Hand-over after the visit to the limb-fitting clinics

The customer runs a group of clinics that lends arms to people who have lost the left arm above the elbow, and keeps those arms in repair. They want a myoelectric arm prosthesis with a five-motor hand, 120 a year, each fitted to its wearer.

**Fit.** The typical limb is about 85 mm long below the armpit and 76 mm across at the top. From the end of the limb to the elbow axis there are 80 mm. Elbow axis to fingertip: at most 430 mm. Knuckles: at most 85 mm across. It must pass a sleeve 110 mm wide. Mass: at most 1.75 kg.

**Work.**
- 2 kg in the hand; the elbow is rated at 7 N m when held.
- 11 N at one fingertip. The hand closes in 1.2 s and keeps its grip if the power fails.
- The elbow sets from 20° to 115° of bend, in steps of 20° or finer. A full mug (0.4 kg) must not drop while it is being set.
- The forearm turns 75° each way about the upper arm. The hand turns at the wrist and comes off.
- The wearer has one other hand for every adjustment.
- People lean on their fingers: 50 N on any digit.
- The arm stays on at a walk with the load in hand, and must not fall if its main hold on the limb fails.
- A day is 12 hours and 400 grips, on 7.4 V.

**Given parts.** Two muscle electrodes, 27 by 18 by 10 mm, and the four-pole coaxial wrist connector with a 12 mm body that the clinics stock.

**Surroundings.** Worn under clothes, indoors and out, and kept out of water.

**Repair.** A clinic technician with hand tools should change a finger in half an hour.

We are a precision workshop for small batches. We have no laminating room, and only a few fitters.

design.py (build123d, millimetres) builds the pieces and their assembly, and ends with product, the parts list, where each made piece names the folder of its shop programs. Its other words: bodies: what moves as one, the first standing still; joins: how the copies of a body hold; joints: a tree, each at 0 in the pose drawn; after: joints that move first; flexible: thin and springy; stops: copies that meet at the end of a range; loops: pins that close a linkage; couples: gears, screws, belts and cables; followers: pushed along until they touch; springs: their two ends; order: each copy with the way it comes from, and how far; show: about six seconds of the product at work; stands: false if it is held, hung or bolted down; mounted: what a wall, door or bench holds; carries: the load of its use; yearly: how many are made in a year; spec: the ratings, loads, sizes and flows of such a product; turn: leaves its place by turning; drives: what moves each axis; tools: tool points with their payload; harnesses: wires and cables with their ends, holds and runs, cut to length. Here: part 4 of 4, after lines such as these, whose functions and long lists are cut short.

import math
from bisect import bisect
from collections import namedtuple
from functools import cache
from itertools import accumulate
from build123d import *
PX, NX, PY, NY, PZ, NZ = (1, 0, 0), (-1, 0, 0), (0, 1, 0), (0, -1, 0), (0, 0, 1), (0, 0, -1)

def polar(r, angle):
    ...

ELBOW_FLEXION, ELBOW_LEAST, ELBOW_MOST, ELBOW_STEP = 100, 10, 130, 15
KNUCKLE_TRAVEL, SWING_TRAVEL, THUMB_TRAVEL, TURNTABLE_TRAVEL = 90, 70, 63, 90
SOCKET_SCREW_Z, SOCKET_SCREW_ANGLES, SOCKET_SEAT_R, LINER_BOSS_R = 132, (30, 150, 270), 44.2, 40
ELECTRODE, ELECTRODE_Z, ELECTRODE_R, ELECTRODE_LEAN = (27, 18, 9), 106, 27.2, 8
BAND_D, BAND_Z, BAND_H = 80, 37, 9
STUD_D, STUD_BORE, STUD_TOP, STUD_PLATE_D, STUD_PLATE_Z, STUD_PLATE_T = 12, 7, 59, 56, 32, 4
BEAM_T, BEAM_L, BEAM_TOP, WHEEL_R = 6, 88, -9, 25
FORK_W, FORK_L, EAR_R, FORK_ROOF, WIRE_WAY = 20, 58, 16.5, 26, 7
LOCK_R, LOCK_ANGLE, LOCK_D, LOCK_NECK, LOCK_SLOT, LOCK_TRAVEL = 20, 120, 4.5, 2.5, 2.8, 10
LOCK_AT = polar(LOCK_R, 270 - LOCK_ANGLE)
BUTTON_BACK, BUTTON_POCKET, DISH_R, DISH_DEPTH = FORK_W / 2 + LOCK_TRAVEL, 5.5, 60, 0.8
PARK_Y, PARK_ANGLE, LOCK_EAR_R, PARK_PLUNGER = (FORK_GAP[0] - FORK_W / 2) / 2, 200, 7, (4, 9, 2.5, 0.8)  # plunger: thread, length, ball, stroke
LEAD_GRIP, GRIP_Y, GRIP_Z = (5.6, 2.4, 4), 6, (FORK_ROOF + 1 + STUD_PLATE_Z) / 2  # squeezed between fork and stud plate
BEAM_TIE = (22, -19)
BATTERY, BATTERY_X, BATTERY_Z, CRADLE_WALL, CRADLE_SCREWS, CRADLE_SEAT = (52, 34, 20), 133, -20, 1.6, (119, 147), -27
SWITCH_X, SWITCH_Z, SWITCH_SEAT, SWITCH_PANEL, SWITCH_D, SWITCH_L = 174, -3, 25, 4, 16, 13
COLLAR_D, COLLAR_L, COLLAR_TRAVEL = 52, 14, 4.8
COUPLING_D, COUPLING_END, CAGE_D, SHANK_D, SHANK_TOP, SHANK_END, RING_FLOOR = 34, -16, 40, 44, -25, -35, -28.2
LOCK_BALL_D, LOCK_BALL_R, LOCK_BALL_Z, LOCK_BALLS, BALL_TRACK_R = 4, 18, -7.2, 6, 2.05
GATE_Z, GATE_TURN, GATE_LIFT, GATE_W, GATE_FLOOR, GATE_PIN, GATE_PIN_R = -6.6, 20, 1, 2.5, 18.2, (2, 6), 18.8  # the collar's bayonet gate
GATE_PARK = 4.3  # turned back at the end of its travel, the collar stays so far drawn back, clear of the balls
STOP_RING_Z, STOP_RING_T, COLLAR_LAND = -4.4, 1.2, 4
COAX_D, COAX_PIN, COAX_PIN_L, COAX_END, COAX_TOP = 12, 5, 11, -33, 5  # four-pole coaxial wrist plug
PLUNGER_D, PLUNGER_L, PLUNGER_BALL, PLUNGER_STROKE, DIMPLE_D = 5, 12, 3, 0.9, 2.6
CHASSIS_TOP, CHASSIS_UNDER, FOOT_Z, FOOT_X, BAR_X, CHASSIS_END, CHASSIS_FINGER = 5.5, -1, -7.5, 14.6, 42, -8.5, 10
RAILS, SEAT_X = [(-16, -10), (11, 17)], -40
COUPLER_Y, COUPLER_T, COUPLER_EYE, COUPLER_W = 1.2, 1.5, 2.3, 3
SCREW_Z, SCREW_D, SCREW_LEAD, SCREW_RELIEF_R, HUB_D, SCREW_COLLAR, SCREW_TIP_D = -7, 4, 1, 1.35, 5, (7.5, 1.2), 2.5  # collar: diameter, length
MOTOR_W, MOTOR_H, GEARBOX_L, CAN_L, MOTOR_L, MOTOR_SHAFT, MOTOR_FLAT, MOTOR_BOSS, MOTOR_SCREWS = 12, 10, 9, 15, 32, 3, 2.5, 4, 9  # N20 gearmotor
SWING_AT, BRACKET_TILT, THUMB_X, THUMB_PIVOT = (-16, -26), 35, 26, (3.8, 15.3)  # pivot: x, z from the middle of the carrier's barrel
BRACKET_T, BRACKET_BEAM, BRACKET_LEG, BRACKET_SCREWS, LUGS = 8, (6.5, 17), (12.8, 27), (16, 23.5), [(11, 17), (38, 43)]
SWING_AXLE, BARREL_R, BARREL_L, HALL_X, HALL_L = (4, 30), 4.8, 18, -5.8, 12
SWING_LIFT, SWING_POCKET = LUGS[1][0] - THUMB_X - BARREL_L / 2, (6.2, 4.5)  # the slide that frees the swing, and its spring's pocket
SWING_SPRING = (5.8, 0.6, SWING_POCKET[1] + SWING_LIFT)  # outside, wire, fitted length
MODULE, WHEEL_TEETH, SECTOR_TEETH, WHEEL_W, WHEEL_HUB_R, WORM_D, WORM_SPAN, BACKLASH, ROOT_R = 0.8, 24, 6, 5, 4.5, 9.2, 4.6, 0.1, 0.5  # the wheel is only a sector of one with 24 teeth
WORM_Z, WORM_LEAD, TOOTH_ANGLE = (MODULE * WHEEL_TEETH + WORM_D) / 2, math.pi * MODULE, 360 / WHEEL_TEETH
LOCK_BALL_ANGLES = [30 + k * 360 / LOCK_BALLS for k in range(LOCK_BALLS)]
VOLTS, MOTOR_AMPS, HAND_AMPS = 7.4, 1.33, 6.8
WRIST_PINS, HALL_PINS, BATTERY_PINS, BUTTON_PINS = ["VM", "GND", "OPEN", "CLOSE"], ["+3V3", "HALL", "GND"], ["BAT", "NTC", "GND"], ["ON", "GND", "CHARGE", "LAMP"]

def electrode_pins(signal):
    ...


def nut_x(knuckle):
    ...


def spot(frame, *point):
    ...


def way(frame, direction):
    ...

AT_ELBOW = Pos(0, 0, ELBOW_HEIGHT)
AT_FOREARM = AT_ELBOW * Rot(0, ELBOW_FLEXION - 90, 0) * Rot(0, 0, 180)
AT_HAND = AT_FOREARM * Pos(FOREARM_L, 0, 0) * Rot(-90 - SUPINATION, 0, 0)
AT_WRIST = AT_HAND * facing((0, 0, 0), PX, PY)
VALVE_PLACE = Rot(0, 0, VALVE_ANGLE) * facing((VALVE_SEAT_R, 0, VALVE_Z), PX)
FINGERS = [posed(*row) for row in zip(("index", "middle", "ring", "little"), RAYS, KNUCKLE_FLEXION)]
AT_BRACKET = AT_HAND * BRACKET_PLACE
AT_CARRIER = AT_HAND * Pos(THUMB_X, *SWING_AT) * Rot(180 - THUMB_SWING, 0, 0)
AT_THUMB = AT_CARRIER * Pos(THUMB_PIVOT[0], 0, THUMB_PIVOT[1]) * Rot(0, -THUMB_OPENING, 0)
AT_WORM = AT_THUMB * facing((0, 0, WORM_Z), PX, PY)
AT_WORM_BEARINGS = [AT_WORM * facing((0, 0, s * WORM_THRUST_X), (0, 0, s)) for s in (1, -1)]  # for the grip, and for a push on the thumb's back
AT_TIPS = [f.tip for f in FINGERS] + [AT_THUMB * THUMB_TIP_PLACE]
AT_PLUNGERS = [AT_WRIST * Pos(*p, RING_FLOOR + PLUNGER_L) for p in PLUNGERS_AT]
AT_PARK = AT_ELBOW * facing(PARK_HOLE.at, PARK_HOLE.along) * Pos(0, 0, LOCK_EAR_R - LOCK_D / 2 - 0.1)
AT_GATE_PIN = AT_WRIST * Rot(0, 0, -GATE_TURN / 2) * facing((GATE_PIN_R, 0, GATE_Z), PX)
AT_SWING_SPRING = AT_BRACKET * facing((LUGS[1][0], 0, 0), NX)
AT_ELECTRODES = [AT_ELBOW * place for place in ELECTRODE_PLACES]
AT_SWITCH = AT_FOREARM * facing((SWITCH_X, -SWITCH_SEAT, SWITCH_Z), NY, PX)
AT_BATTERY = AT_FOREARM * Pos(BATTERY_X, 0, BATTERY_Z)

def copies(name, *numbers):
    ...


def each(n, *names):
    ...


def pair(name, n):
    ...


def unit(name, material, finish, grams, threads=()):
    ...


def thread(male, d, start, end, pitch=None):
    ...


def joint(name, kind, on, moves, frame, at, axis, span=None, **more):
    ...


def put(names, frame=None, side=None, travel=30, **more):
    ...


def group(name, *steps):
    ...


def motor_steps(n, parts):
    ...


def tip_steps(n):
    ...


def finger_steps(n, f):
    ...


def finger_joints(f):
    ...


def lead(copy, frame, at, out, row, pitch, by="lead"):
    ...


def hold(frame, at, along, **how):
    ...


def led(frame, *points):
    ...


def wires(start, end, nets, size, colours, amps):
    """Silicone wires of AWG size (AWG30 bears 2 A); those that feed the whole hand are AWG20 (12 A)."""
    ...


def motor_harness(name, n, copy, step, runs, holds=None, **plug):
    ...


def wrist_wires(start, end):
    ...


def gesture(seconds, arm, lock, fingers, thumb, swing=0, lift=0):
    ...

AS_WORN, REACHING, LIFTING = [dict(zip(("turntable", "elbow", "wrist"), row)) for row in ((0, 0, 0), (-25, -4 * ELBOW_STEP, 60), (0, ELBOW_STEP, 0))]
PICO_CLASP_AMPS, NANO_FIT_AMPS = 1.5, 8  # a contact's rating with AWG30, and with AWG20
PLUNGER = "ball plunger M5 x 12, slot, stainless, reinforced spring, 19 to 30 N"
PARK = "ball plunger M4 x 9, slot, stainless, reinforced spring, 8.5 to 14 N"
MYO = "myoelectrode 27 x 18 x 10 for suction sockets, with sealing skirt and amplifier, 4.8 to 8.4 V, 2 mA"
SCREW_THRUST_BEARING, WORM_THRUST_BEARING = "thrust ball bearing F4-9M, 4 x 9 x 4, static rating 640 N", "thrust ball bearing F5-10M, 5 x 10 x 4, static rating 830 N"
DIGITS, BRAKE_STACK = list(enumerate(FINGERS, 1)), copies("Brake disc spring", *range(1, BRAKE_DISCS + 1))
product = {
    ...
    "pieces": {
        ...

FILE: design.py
        "Screw bearing outer ring": unit(SCREW_THRUST_BEARING, "bearing steel", "steel", 0.4),
        "Park plunger": unit(PARK, "stainless steel", "stainless steel", 0.6, [thread(True, PARK_PLUNGER[0], (0, 0, -PARK_PLUNGER[1]), (0, 0, 0))]),
        "Park ball": unit(PARK, "hardened steel", "hardened steel", 0.06),
        "Brake disc spring": unit("disc spring A16, loaded to 930 N", "stainless spring steel", "stainless steel", 1.05),
        "Thrust washer": unit("brake lining washer 30 x 8.3 x 1, asbestos-free, cut to size, dry friction at least 0.25", "moulded brake lining", "black plastic", 1.3),
        "Motor screw": unit("countersunk screw ISO 7046 M1.6 x 3, cross recess", "stainless steel", "stainless steel", 0.06, [thread(True, 1.6, (0, 0, -3), (0, 0, -1))]),
        "Gate pin": unit("coiled spring pin ISO 8750 2 x 6", "spring steel", "blackened steel", 0.1),
        "Shoulder strap": {**unit("prosthetic shoulder strap, 25 mm webbing with adjustable end loops, 500 N", "polyester fabric", "black fabric", 9), "flexible": True},
        "Suction valve": unit("one-way expulsion valve for arm sockets, 10 mm, with release button", "plastic", "black plastic", 1.5),
        "Ball plunger": unit(PLUNGER, "stainless steel", "stainless steel", 1.4, [thread(True, PLUNGER_D, (0, 0, -PLUNGER_L), (0, 0, 0))]),
        "Plunger ball": unit(PLUNGER, "hardened steel", "hardened steel", 0.11),
        "Disc spring": unit("disc spring A25, loaded to 2000 N", "stainless spring steel", "stainless steel", 4.4),
        "Pivot bush": unit("wrapped composite bush 8 x 10 x 6", "steel, bronze and PTFE", "bronze", 1.3),
        "Plug circlip": unit("shaft circlip DIN 471 12 x 1, groove 11.5 x 1.1", "spring steel", "blackened steel", 0.5),
        "Collar stop ring": unit("snap ring circlip for a 40 mm shaft, 1.2 thick, groove 38.6", "spring steel", "blackened steel", 2),
        "Button nut": unit("hex lock nut M16x1, 19 across flats, 2.5 high", "brass", "nickel", 2.6, [thread(False, SWITCH_D, (0, 0, 0), (0, 0, 2.5), 1)]),
        "Power button": unit("power button 16 mm with charge lamp and magnetic charging contacts, 12 V 2 A", "plastic", "black plastic", 8, [thread(True, SWITCH_D, (0, 0, 0), (0, 0, -9), 1)]),
        "Battery": unit("lithium polymer battery 2S, 7.4 V, 2000 mAh, 10 A, with protection board and thermistor", "foil pouch, lithium polymer", "blue plastic", 74),
        "Coaxial plug": unit("four-pole coaxial wrist plug, slip ring pin, 7 A", "plastic and brass", "black plastic", 6),
        "Coaxial socket": unit("four-pole coaxial wrist socket, slip ring brushes, 7 A", "plastic and brass", "black plastic", 5),
        "Lead grip": unit("silicone cable sleeve 2.4 x 5.6 x 4, slit", "silicone", "black rubber", 0.1),
        "Hall sensor": unit("unipolar Hall switch in a 4 mm sleeve, on at 20 mT, off at 12 mT, 3.3 V, 3 mA, open drain", "plastic and brass", "brass", 0.4),
        "Electrode": unit(MYO, "plastic", "white plastic", 4),
        "Electrode contact": unit(MYO, "titanium", "steel", 0.2),
        "Electrode leg": unit(MYO, "rubber", "black rubber", 0.05),
        "Electrode skirt": unit(MYO, "silicone", "black rubber", 0.25),
    },
    "bodies": {
        "socket": each(1, "Outer socket", "Inner socket", "Turntable", "Seat washer"),
        "elbow": [*each(1, "Stud plate", "Friction ring", "Disc spring", "Turntable nut", "Turntable stop pin", "Elbow fork", "Lead grip", "Elbow pivot", "Brake plate", "Brake key pin", "Brake cup", "Pivot nut",
                        "Lock spring", "Outer elbow cover", "Inner elbow cover", "Park plunger"), *pair("Cover screw", 1), *BRAKE_STACK, *copies("Fork screw", 1, 2, 3, 4), *copies("Insert", 4, 5)],
        "lock": each(1, "Lock pin", "Lock button"),
        "forearm": [*each(1, "Forearm beam", "Pivot bush", "Forearm shell", "Battery hatch", "Battery cradle", "Battery", "Power board", "Power button", "Button nut", "Lamination ring", "Coaxial plug",
                          "Plug circlip", "Collar spring", "Collar stop ring"), *copies("Insert", 6, 7), *copies("Lock ball", *range(1, LOCK_BALLS + 1)),
                    *[c for name in ("Thrust washer", "Beam screw", "Hatch screw", "Cradle screw", "Power board screw", "Ball plunger") for c in pair(name, 1)]],
        "collar": each(1, "Wrist collar", "Gate pin"),
        "park detent": ["Park ball-1"],
        **{f"detent {n}": [f"Plunger ball-{n}"] for n in (1, 2)},
        "palm": [*each(1, "Wrist coupling", "Coaxial socket", "Wrist plate", "Chassis", "Hand board", "Back shell", "Palm cover", "Palm pad", "Thumb bracket", "Swing axle", "Swing spring", "Swing lock pin", "Hall sensor"),
                 *copies("Wrist screw", *range(1, 7)), *pair("Hand board screw", 1), *pair("Palm screw", 1),
                 *[c for n, _ in DIGITS for c in each(n, "Coupling screw", "Shell screw", "Knuckle cap", "Cap screw", "Drive housing", "Finger motor", "Motor plate", "Screw bearing outer ring",
                                                      "Finger retainer", "Post bush", "Knuckle pin", "Link pin") + pair("Link sleeve", n) + pair("Housing screw", n) + pair("Motor screw", n) + pair("Plate screw", n)]],
        **{f"{f.name} {part}": names for n, f in DIGITS for part, names in {
            "first": [*each(n, "First segment", "Finger pad", "Crank pin", "Link spacer", "Middle pin", "Anchor pin"), *pair("Knuckle bush", n), f"{f.name.title()} return spring-1"],
            "outer": each(n, "Outer segment", "Rocker pin", "Tip core", "Fingertip", "Tip screw"),
            "coupler": each(n, "Coupling link"),
            "nut": each(n, "Drive nut"),
            "links": pair("Drive link", n),
            "screw": each(n, "Lead screw", "Finger motor shaft", "Screw bearing inner ring")}.items()},
        "thumb carrier": each(1, "Thumb carrier", "Swing magnet", "Worm wheel", "Wheel key pin", "Thumb pin"),
        "thumb": [*each(1, "Thumb frame", "Thumb motor", "Thumb shell", "Thumb cover"), *each(5, "Motor plate", "Tip core", "Fingertip", "Tip screw"), *pair("Motor screw", 5), *pair("Plate screw", 5),
                  *pair("Worm thrust bearing outer ring", 1), *each(1, "Worm bush", "Worm retainer"), *copies("Thumb screw", 1, 2, 3, 4)],
        "worm": ["Worm-1", "Thumb motor shaft-1", *pair("Worm thrust bearing inner ring", 1)],
    },

    # Every fixing thread in metal is set with threadlocker.
    "joins": [
        ["Turntable-1", "Outer socket-1", "glue"], ["Lamination ring-1", "Forearm shell-1", "glue"], ["Palm pad-1", "Palm cover-1", "glue"],
        ["Hall sensor-1", "Thumb bracket-1", "glue"], ["Swing magnet-1", "Thumb carrier-1", "glue"], ["Suction valve-1", "Inner socket-1", "glue"],
        ["Battery-1", "Battery cradle-1", "glue"],  # stretch-release tape
        ["Lead grip-1", "Elbow fork-1", "glue"],  # squeezed between fork and stud plate, and pushed in with a smear of silicone sealant
        *[[f"Insert-{n}", f"{host}-1", "press"] for n, host in enumerate(3 * ["Inner socket"] + 2 * ["Outer elbow cover"] + 2 * ["Forearm shell"], 1)],  # knurled and melted in
        *[[f"Electrode leg-{n}", "Inner socket-1", "snap"] for n in (1, 2, 3, 4)],
        ["Shoulder strap-1", "Outer socket-1", "tie"], ["Brim seal-1", "Inner socket-1", "snap"], ["Plug circlip-1", "Coaxial plug-1", "snap"], ["Collar stop ring-1", "Lamination ring-1", "snap"],
        ["Turntable stop pin-1", "Stud plate-1", "press"], ["Pivot bush-1", "Forearm beam-1", "press"], ["Elbow pivot-1", "Elbow fork-1", "press"],
        ["Gate pin-1", "Wrist collar-1", "press"], ["Swing lock pin-1", "Thumb bracket-1", "press"], ["Swing axle-1", "Thumb bracket-1", "press"], ["Worm bush-1", "Thumb frame-1", "press"],
        ["Brake key pin-1", "Brake plate-1", "press"], *[[*each(n, "Post bush", "Drive housing"), "press"] for n, _ in DIGITS],
        *[[c, f"First segment-{n}", "press"] for n, _ in DIGITS for c in pair("Knuckle bush", n)],
        ["Worm retainer-1", "Thumb frame-1", "glue"], *[[*each(n, "Finger retainer", "Drive housing"), "glue"] for n, _ in DIGITS],  # threadlocker keeps the end play as it is set
        *[[*each(n, "Screw bearing inner ring", "Lead screw"), "press"] for n, _ in DIGITS], *[[c, "Worm-1", "press"] for c in pair("Worm thrust bearing inner ring", 1)],
        *[[f"Fingertip-{n}", f"Tip core-{n}", "overmould"] for n in range(1, 6)], *[[*each(n, "Finger pad", "First segment"), "glue"] for n, _ in DIGITS],
        # All pivot pins go in dry and can be pushed out for repair: link and rocker pins lie captive between the finger's cheeks, the knuckle pin under its cap.
        *[[c, f"First segment-{n}", "press"] for n, _ in DIGITS for c in each(n, "Crank pin", "Middle pin")], *[[c, "Thumb carrier-1", "press"] for c in each(1, "Wheel key pin", "Thumb pin")],
        *[[*each(n, *names), "glue"] for n, _ in DIGITS for names in (("Anchor pin", "First segment"), ("Screw bearing outer ring", "Drive housing"))],
        ["Worm thrust bearing outer ring-1", "Thumb frame-1", "glue"], ["Worm thrust bearing outer ring-2", "Worm retainer-1", "glue"],
    ],
    "joints": [
        joint("turntable", "hinge", "socket", "elbow", AT_ELBOW, (0, 0, BAND_Z), PZ, [-TURNTABLE_TRAVEL, TURNTABLE_TRAVEL], holds_by=["Friction ring-1", "Turntable-1"]),
        joint("elbow lock", "slide", "elbow", "lock", AT_ELBOW, (LOCK_AT[0], 0, LOCK_AT[1]), PY, [0, LOCK_TRAVEL]),
        joint("elbow", "hinge", "elbow", "forearm", AT_ELBOW, (0, 0, 0), PY, [ELBOW_LEAST - ELBOW_FLEXION, ELBOW_MOST - ELBOW_FLEXION], after={"elbow lock": LOCK_TRAVEL}, holds_by=["Lock pin-1", "Forearm beam-1"]),
        joint("park detent", "slide", "elbow", "park detent", AT_PARK, (0, 0, 0), NZ, [0, PARK_PLUNGER[3]]),
        joint("wrist release", "turn-slide", "forearm", "collar", AT_WRIST, (0, 0, LOCK_BALL_Z), NZ, {"slide": [0, COLLAR_TRAVEL], "turn": [-GATE_TURN, 0]},
              after={"wrist release.slide": GATE_LIFT, "wrist release.turn": -GATE_TURN}),
        joint("wrist", "hinge", "forearm", "palm", AT_WRIST, (0, 0, LOCK_BALL_Z), PZ, holds_by=["Plunger ball-1", "Wrist coupling-1"]),  # with the collar parked the hand also pulls off
        *[joint(f"detent {n}", "slide", "forearm", f"detent {n}", at, (0, 0, 0), NZ, [0, PLUNGER_STROKE]) for n, at in enumerate(AT_PLUNGERS, 1)],
        *[j for f in FINGERS for j in finger_joints(f)],
        # The thumb is pushed toward the fingertips, swung, and drops onto its lock pin again; a grip only seats it harder.
        joint("thumb swing", "turn-slide", "palm", "thumb carrier", AT_CARRIER, (0, 0, 0), NX, {"slide": [-SWING_LIFT, 0], "turn": [0, SWING_TRAVEL]},
              after={"thumb swing.slide": -SWING_LIFT}, holds_by=["Swing lock pin-1", "Thumb carrier-1"]),
        joint("thumb", "hinge", "thumb carrier", "thumb", AT_THUMB, (0, 0, 0), PY, [0, THUMB_TRAVEL]),
        joint("thumb worm", "hinge", "thumb", "worm", AT_WORM, (0, 0, 0), PZ),
    ],
    "stops": [
        *[{"joint": "turntable", "at": s * TURNTABLE_TRAVEL, "between": ["Turntable stop pin-1", "Turntable-1"]} for s in (1, -1)],
        *[{"joint": "elbow", "at": a - ELBOW_FLEXION, "between": ["Forearm beam-1", "Elbow fork-1"]} for a in (ELBOW_LEAST, ELBOW_MOST)],
        {"joint": "elbow lock", "at": 0, "between": ["Lock pin-1", "Elbow fork-1"]}, {"joint": "elbow lock", "at": LOCK_TRAVEL, "between": ["Lock button-1", "Elbow fork-1"]},
        {"joint": "wrist release.slide", "at": 0, "between": ["Wrist collar-1", "Collar stop ring-1"]}, {"joint": "wrist release.slide", "at": COLLAR_TRAVEL, "between": ["Wrist collar-1", "Forearm shell-1"]},
        *[{"joint": f"thumb swing.{move}", "at": a, "between": ["Thumb carrier-1", stop]} for move, end, stop in (("turn", SWING_TRAVEL, "Swing lock pin-1"), ("slide", -SWING_LIFT, "Thumb bracket-1")) for a in (0, end)],
        *[{"joint": f"{f.name} knuckle", "at": -f.angle, "between": stop} for n, f in DIGITS for stop in ([f"Drive link-{2 * n}", f"Drive housing-{n}"], each(n, "Outer segment", "First segment"))],
        *[{"joint": f"{f.name} nut", "at": f.nut[0] - nut_x(0), "between": each(n, "Drive nut", "Drive housing")} for n, f in DIGITS],
    ],
    "loops": [loop for f in FINGERS for loop in (
        {"between": [f"{f.name} coupler", f"{f.name} outer"], "at": spot(f.base, f.rocker[0], COUPLER_Y + COUPLER_T / 2, f.rocker[1]), "axis": way(f.base, PY)},
        {"between": [f"{f.name} links", f"{f.name} nut"], "at": spot(f.base, f.nut[0], 0, SCREW_Z), "axis": way(f.base, PY)})],  # the trunnions are sprung against their slots' ends
    "couples": [
        *[{"follows": f"{f.name} screw", "drive": f"{f.name} nut", "ratio": 360 / SCREW_LEAD, "between": each(n, "Lead screw", "Drive nut")} for n, f in DIGITS],
        {"follows": "thumb worm", "drive": "thumb", "ratio": WHEEL_TEETH, "between": ["Worm-1", "Worm wheel-1"]},
    ],
    "followers": [*[{"joint": f"detent {n}", "between": [f"Plunger ball-{n}", "Wrist coupling-1"], "toward": -1} for n in (1, 2)], {"joint": "park detent", "between": ["Park ball-1", "Lock pin-1"], "toward": -1}],
    "springs": [
        {"copy": "Swing spring-1", "from": ["palm", spot(AT_SWING_SPRING, 0, 0, 0)], "to": ["thumb carrier", spot(AT_SWING_SPRING, 0, 0, SWING_SPRING[2])]},
        {"copy": "Lock spring-1", "from": ["elbow", spot(AT_ELBOW, LOCK_AT[0], -FORK_W / 2, LOCK_AT[1])], "to": ["lock", spot(AT_ELBOW, LOCK_AT[0], -BUTTON_BACK - BUTTON_POCKET, LOCK_AT[1])]},
        {"copy": "Collar spring-1", "from": ["forearm", spot(AT_WRIST, 0, 0, SHANK_TOP)], "to": ["collar", spot(AT_WRIST, 0, 0, STOP_RING_Z - COLLAR_LAND)]},
        *[{"copy": f"{f.name.title()} return spring-1", "from": ["palm", spot(f.spring, 0, 0, 0)], "to": [f"{f.name} first", spot(f.spring, 0, 0, f.spring_length)]} for f in FINGERS],
    ],
    # At the bridges' limit of 1.33 A, two thirds of the stall current on 7.4 V, the thumb has 0.139 N m through 24:1 at 37%, and a finger 0.074 N m on a 4 x 1 screw at 36%: 170 N.
    # Screw and worm lock themselves. Each finger homes on its nut's stop. Each motor is centred by its screw or worm before its plate is tightened.
    # A finger's torques hold at mid-stroke, on the 8 mm crank, and fall to two thirds at the ends; its spring opens it, and its speed is that without load
    "drives": [
        *[{"joint": f"{f.name} knuckle", "by": each(n, "Finger motor", "Finger motor shaft"), "rated": 0.35, "peak": 1.3, "speed": 95} for n, f in DIGITS],
        {"joint": "thumb", "by": ["Thumb motor-1", "Thumb motor shaft-1"], "rated": 0.33, "peak": 1.2, "speed": 95},
    ],
    # BAT: two cells, 7.4 V, through the 7 A fuse. VM: the same behind the main switch, which the power button works; 1.8 A with all five motors running, 6.8 A with all five stalled.
    # VE: VM through 220 ohm, 4 mA, to both electrodes. +3V3: the hand board's regulator, 80 mA, for processor, encoders and Hall switch. CHARGE: the mains charger's 0.8 A, from the button's contacts.
    # Each motor has half a DRV8833 (J1 to J5 of the hand board, with its encoder), which limits it to 1.33 A and is switched off after 0.3 s there. The wrist plug is the slip ring between the boards.
    "harnesses": [
        {"name": "Electrodes", "after": "@elbow",  # long enough to draw the liner out of the socket, where they plug into the electrodes
         "ends": {**{name: lead(f"Electrode-{n}", at, (ELECTRODE[0] / 2, 6.5 * s, 6.5), PX, PY, 1) for n, name, at, s in zip((1, 2), ("triceps", "biceps"), AT_ELECTRODES, (1, -1))},
                  **{name: {"board": "Power board-1", "ref": ref, "fitted_in_place": True, "keyed": "by colour"} for name, ref in (("open", "J4"), ("close", "J5"))}},
         "holds": {"stud": hold(AT_ELBOW, (0, 0, STUD_TOP + 2), NZ), "fork": hold(AT_ELBOW, (0, GRIP_Y + LEAD_GRIP[2] / 2, GRIP_Z), PY, by="Lead grip-1", after="Lead grip-1"),
                   "beam": hold(AT_FOREARM, (BEAM_TIE[0], -BEAM_T / 2 - 1.4, BEAM_TIE[1] - 3.5), PX, tie="Forearm beam-1"), "split": hold(AT_FOREARM, (64, -12, -6), PX)},
         "runs": [["triceps", 125, *led(AT_ELBOW, (30, 12, 78), (15, 28, 71), (-12, 28, 66), (-25, 9, 64), (-9, 0, 66)), "stud"],
                  ["biceps", 125, *led(AT_ELBOW, (-32, 0, 78), (-20, -23, 71), (6, -28, 66), (22, -10, 64), (9, 0, 66)), "stud"],
                  ["stud", 34, "fork"],
                  {"cover": "sleeve", "via": ["fork", 92, *led(AT_ELBOW, (2, 18, 20), (10, 18, 2), (6, 12, -17), (-8, 6, -22)), "beam", 50, *led(AT_FOREARM, (42, -6, -21), (52, -11, -12)), "split"]},
                  ["split", 66, *led(AT_FOREARM, (88, -20, -6), (86, -22, 8)), "open"], ["split", 66, *led(AT_FOREARM, (90, -8, -2), (84, -2, 12)), "close"]],
         "wires": [*wires("triceps", "open", electrode_pins("OPEN"), 30, "red white black", (0.002, 0.001, 0.002)),
                   *wires("biceps", "close", electrode_pins("CLOSE"), 30, "red yellow black", (0.002, 0.001, 0.002))]},
        {"name": "Battery", "after": "Beam screw-1", "ends": {"pack": lead("Battery-1", AT_BATTERY, (-BATTERY[0] / 2, 8, 15), NX, PY, 2), "board": {"board": "Power board-1", "ref": "J1", "amps": NANO_FIT_AMPS}},
         "runs": [["pack", 95, *led(AT_FOREARM, (85, 12, -6), (72, 12, 4), (85, 10, 14)), "board"]], "wires": wires("pack", "board", BATTERY_PINS, 26, "red white black", (HAND_AMPS, 0.001, HAND_AMPS))},
        {"name": "Button", "after": "Button nut-1", "ends": {"button": lead("Power button-1", AT_SWITCH, (0, 0, -SWITCH_L), NZ, PX, 2), "board": {"board": "Power board-1", "ref": "J3"}},
         "runs": [["button", 55, *led(AT_FOREARM, (176, 2, -8), (185, -4, -2), (180, -8, 11)), "board"]], "wires": wires("button", "board", BUTTON_PINS, 28, "blue black red green", (0.001, 0.8, 0.8, 0.005))},
        {"name": "Wrist plug", "after": "@wrist unit", "ends": {"board": {"board": "Power board-1", "ref": "J2", "amps": NANO_FIT_AMPS}, "plug": lead("Coaxial plug-1", AT_WRIST, (0, 0, COAX_END), NZ, PY, 2.2, "solder")},
         "runs": [["board", 62, *led(AT_FOREARM, (174, 10, 11), (174, 15, 0), (177, 8, -7), (185, 3, -2)), "plug"]], "wires": wrist_wires("board", "plug")},
        {"name": "Hand supply", "after": "Hand board screw-1", "ends": {"socket": lead("Coaxial socket-1", AT_WRIST, (0, 0, COAX_TOP), PZ, PX, 1.8, "solder"), "board": {"board": "Hand board-1", "ref": "J6", "out": way(AT_HAND, (-0.8, 0, 0.6))}},
         "runs": [["socket", 50, *led(AT_HAND, (14, 0, 4), (23, 1, 13), (34, 2, 13.5)), "board"]], "wires": wrist_wires("socket", "board")},
        *[motor_harness(f"{f.name.title()} motor", n, f"Finger motor-{n}", "Hand board screw-1", [["motor", 17, "board"]]) for n, f in DIGITS],
        motor_harness("Thumb motor", 5, "Thumb motor-1", "Thumb pin-1",
                      [["motor", 19, *led(AT_THUMB, (34, 0, 5.2)), "can"],
                       {"cover": "sleeve", "via": ["can", 103, *led(AT_THUMB, (16, 7, 6.7), (8, 8.9, 6.8), (0, 8.9, 3)),
                                                   *led(AT_HAND, (27, -27, -25), (21, -20, -17), (15, -11, -16), (9, -6, -10), (8, -5, 3)), "rail"]},
                       ["rail", 30, *led(AT_HAND, (26, -13, 12), (33, -10, 13)), "board"]],
                      {"can": hold(AT_THUMB, (27, 1.5, WORM_Z - MOTOR_H / 2 - 1.6), NX, tie="Thumb motor-1"),
                       "rail": hold(AT_HAND, (FOOT_X + 3, RAILS[0][1] - 1.5, CHASSIS_TOP + 1.6), PX, tie="Chassis-1", after="Swing axle-1")}, after="Swing axle-1"),
        {"name": "Thumb position", "after": "Hand board screw-1",
         "ends": {"sensor": lead("Hall sensor-1", AT_BRACKET, (THUMB_X + HALL_X, BRACKET_BEAM[0] - 1 + HALL_L, 0), PY, PX, 0.9), "board": {"board": "Hand board-1", "ref": "J7"}},
         "runs": [["sensor", 78, *led(AT_HAND, (20, 5, -14.5), (15, 10.5, -12), (10, 8.5, -8), (10, 7, 4), (17, 11, 13), (31, 12, 13)), "board"]],
         "wires": wires("sensor", "board", HALL_PINS, 32, "red white black", (0.003, 0.001, 0.003))},
    ],
    "tools": [{"on": "Chassis-1", "at": spot(AT_HAND, 70, 0, -25), "payload_kg": 2}],
    "carries": [{"on": ["Chassis-1"], "newtons": 20}],
    "stands": False,
    "mounted": ["Inner socket-1"],  # on the upper arm: arm and payload pull 45 N at a walk, which draws 13 kPa on the lip; the shoulder strap alone also carries them
    "order": [
        group("liner", put("Inner socket-1"), *[put(f"Insert-{n}", Rot(0, 0, a), PX, 8) for n, a in enumerate(SOCKET_SCREW_ANGLES, 1)],
              *[put([f"Electrode-{n}", *copies("Electrode contact", 3 * n - 2, 3 * n - 1, 3 * n), *pair("Electrode leg", n), f"Electrode skirt-{n}"], at, PZ, 25) for n, at in enumerate(AT_ELECTRODES, 1)],
              put("Suction valve-1", VALVE_PLACE, PZ, 12), put("Brim seal-1", AT_ELBOW, PZ, 15)),
        put("@liner"),
        group("elbow",
              put("Elbow fork-1"), put("Stud plate-1", AT_ELBOW, PZ, 10), put([*copies("Fork screw", 1, 2, 3, 4), "Turntable stop pin-1"], AT_ELBOW, PZ, 40),
              group("beam", put("Forearm beam-1"), put("Pivot bush-1", AT_ELBOW, PY, 12), put("Thrust washer-1", AT_ELBOW, PY, 5), put("Thrust washer-2", AT_ELBOW, NY, 5)),
              put("@beam", AT_ELBOW, NZ, 50), put("Elbow pivot-1", AT_ELBOW, PY, 42), group("brake", put("Brake plate-1"), put("Brake key pin-1", AT_ELBOW, PZ, 10)),
              *[put(c, AT_ELBOW, NY) for c in ("@brake", *BRAKE_STACK, "Brake cup-1", "Pivot nut-1")],
              put("Lock pin-1", AT_ELBOW, PY, 45), put("Lock spring-1", AT_ELBOW, NY), put("Lock button-1", AT_ELBOW, NY),  # the pin is screwed into the button by its slot
              put(each(1, "Park plunger", "Park ball"), AT_PARK, NZ, 10),
              *[put(f"{name}-1", AT_ELBOW, PZ) for name in ("Friction ring", "Turntable", "Seat washer", "Disc spring", "Turntable nut", "Outer socket")]),
        put("@elbow", AT_ELBOW, NZ, 130), *[put(f"Socket screw-{n}", Rot(0, 0, a), PX, 12) for n, a in enumerate(SOCKET_SCREW_ANGLES, 1)],
        put("Lead grip-1", AT_ELBOW, PY, 10), group("outer cover", put("Outer elbow cover-1"), put(copies("Insert", 4, 5), AT_ELBOW, PY, 20)),
        put("@outer cover", AT_ELBOW, NY, 50), put("Inner elbow cover-1", AT_ELBOW, PY, 50), put(pair("Cover screw", 1), AT_ELBOW, PY, 60),
        group("forearm",
              put("Forearm shell-1"), put(copies("Insert", 6, 7), AT_FOREARM, NZ, 15),
              put("Power button-1", AT_SWITCH, PZ, 20), {"put": ["Button nut-1"], "path": [way(AT_FOREARM, (0, 20, 0)), way(AT_FOREARM, (-20, 0, 0)), way(AT_FOREARM, (0, 0, -55))]},
              group("wrist unit",
                    put("Lamination ring-1"), put("Coaxial plug-1", AT_WRIST, PZ, 35), put("Plug circlip-1", AT_WRIST, NZ, 12),
                    *[put(each(n, "Ball plunger", "Plunger ball"), AT_WRIST, NZ, 25) for n in (1, 2)],
                    *[put(f"Lock ball-{n}", AT_WRIST, (*polar(1, a), 0), 8) for n, a in enumerate(LOCK_BALL_ANGLES, 1)],
                    *[put(f"{name}-1", AT_WRIST, PZ, 25) for name in ("Collar spring", "Wrist collar", "Collar stop ring")]),
              put("@wrist unit", AT_WRIST, PZ)),
        put("@forearm", AT_FOREARM, PX, 100), put(pair("Beam screw", 1), AT_FOREARM, NY, 45), put("Power board-1", AT_FOREARM, NZ, 70), put(pair("Power board screw", 1), AT_FOREARM, NZ, 70),
        group("hatch", put("Battery hatch-1"), put("Battery cradle-1", AT_FOREARM, PZ), put(pair("Cradle screw", 1), AT_FOREARM, PZ), put("Battery-1", AT_FOREARM, PZ)),
        put("@hatch", AT_FOREARM, NZ, 45), put(pair("Hatch screw", 1), AT_FOREARM, NZ, 12),
        group("hand",
              put("Chassis-1"),
              *[step for n, f in DIGITS for step in (finger_steps(n, f), put(f"@{f.name}", f.base, NZ, 25), put(pair("Housing screw", n), AT_HAND, PZ, 12))],
              put("Wrist plate-1", AT_HAND, NX, 10), put(copies("Wrist screw", 1, 2, 3, 4), AT_HAND, NX, 15),
              group("bracket", put("Thumb bracket-1"), put("Swing lock pin-1", AT_BRACKET, PX, 20), put("Hall sensor-1", AT_BRACKET, PY)),
              put("@bracket", AT_HAND, NZ), put(copies("Wrist screw", 5, 6), AT_HAND, NX, 15),
              put("Coaxial socket-1", AT_HAND, NX, 10), put("Wrist coupling-1", AT_HAND, NX, 20), put(copies("Coupling screw", 1, 2, 3, 4), AT_HAND, NX, 25),
              put("Hand board-1", AT_HAND, PZ, 20), put(pair("Hand board screw", 1), AT_HAND, PZ, 20),
              put("Palm cover-1", AT_HAND, NZ, 25), put("Palm pad-1", AT_HAND, NZ, 5), put([*pair("Palm screw", 1), "Shell screw-4"], AT_HAND, NZ, 25),
              group("thumb",
                    put("Thumb frame-1"), put("Worm bush-1", AT_THUMB, PX, 8),
                    group("worm", put("Worm-1"), *[put(each(n, "Worm thrust bearing inner ring", "Worm thrust bearing outer ring"), at, PZ, 8) for n, at in enumerate(AT_WORM_BEARINGS, 1)]),
                    put("@worm", AT_THUMB, NX, 25), put("Worm retainer-1", AT_THUMB, NX, 10),
                    group("thumb drive", *motor_steps(5, ["Thumb motor-1", "Thumb motor shaft-1"])), put("@thumb drive", AT_THUMB, PX),
                    put(pair("Plate screw", 5), AT_THUMB, PX, 45),
                    group("carrier", put("Thumb carrier-1"), put("Swing magnet-1", AT_BRACKET, PY, 8), put("Worm wheel-1", AT_CARRIER, PZ, 16), put("Wheel key pin-1", AT_CARRIER, PY, 12)),
                    put("@carrier", AT_THUMB, NZ, 20), put("Thumb pin-1", AT_THUMB, PY, 16),
                    put("Thumb shell-1", AT_THUMB, PY, 20), put(copies("Thumb screw", 1, 2), AT_THUMB, PY, 12), put("Thumb cover-1", AT_THUMB, NY, 20), put(copies("Thumb screw", 3, 4), AT_THUMB, NY, 12),
                    *tip_steps(5), put("Swing spring-1", AT_BRACKET, PX, 8)),
              {"put": ["@thumb"], "path": [way(AT_BRACKET, (SWING_LIFT - 0.1, 0, 0)), way(AT_BRACKET, (0, -25, 0))]}, put("Swing axle-1", AT_HAND, PX, 36),
              put("Back shell-1", AT_HAND, PZ), put(copies("Shell screw", 1, 2, 3), AT_HAND, PZ, 15),
              *[put(f"Knuckle cap-{n}", AT_HAND, PZ, 20) for n, _ in DIGITS], put(copies("Cap screw", 1, 2, 3, 4), AT_HAND, PZ, 15)),
        put("@hand", AT_HAND, PX, 20, aside={"Wrist collar-1": way(AT_WRIST, (0, 0, -GATE_PARK)), **{f"Lock ball-{n}": way(AT_WRIST, (*polar(1, a), 0)) for n, a in enumerate(LOCK_BALL_ANGLES, 1)}}),
        put("Gate pin-1", AT_GATE_PIN, PZ, 10),  # from now on the collar parks there by itself
        put("Shoulder strap-1", in_place="threaded"),
    ],
    "show": [
        gesture(0.8, AS_WORN, LOCK_TRAVEL, 0, 0),
        gesture(1.2, REACHING, LOCK_TRAVEL, 0, 0),
        gesture(0.8, REACHING, 0, 45, 37),
        gesture(0.3, REACHING, LOCK_TRAVEL, 45, 37),
        gesture(1.3, LIFTING, LOCK_TRAVEL, 45, 37),
        gesture(0.7, LIFTING, 0, 10, 0),
        gesture(0.2, LIFTING, 0, 10, 0, 0, SWING_LIFT),
        gesture(0.5, LIFTING, 0, 10, 0, SWING_TRAVEL, SWING_LIFT),
        gesture(0.2, LIFTING, 0, 10, 0, SWING_TRAVEL),
        gesture(0.9, LIFTING, 0, 80, 56, SWING_TRAVEL),
    ],
    "spec": {"grams": 1550, "volts": VOLTS,
             "loads": [{"joint": "elbow", "newton_metres": 7}, {"on": "Fingertip-1", "newtons": 11, "way": way(AT_TIPS[0], PZ), "at": spot(AT_TIPS[0], 13, 0, -6)}]},
}
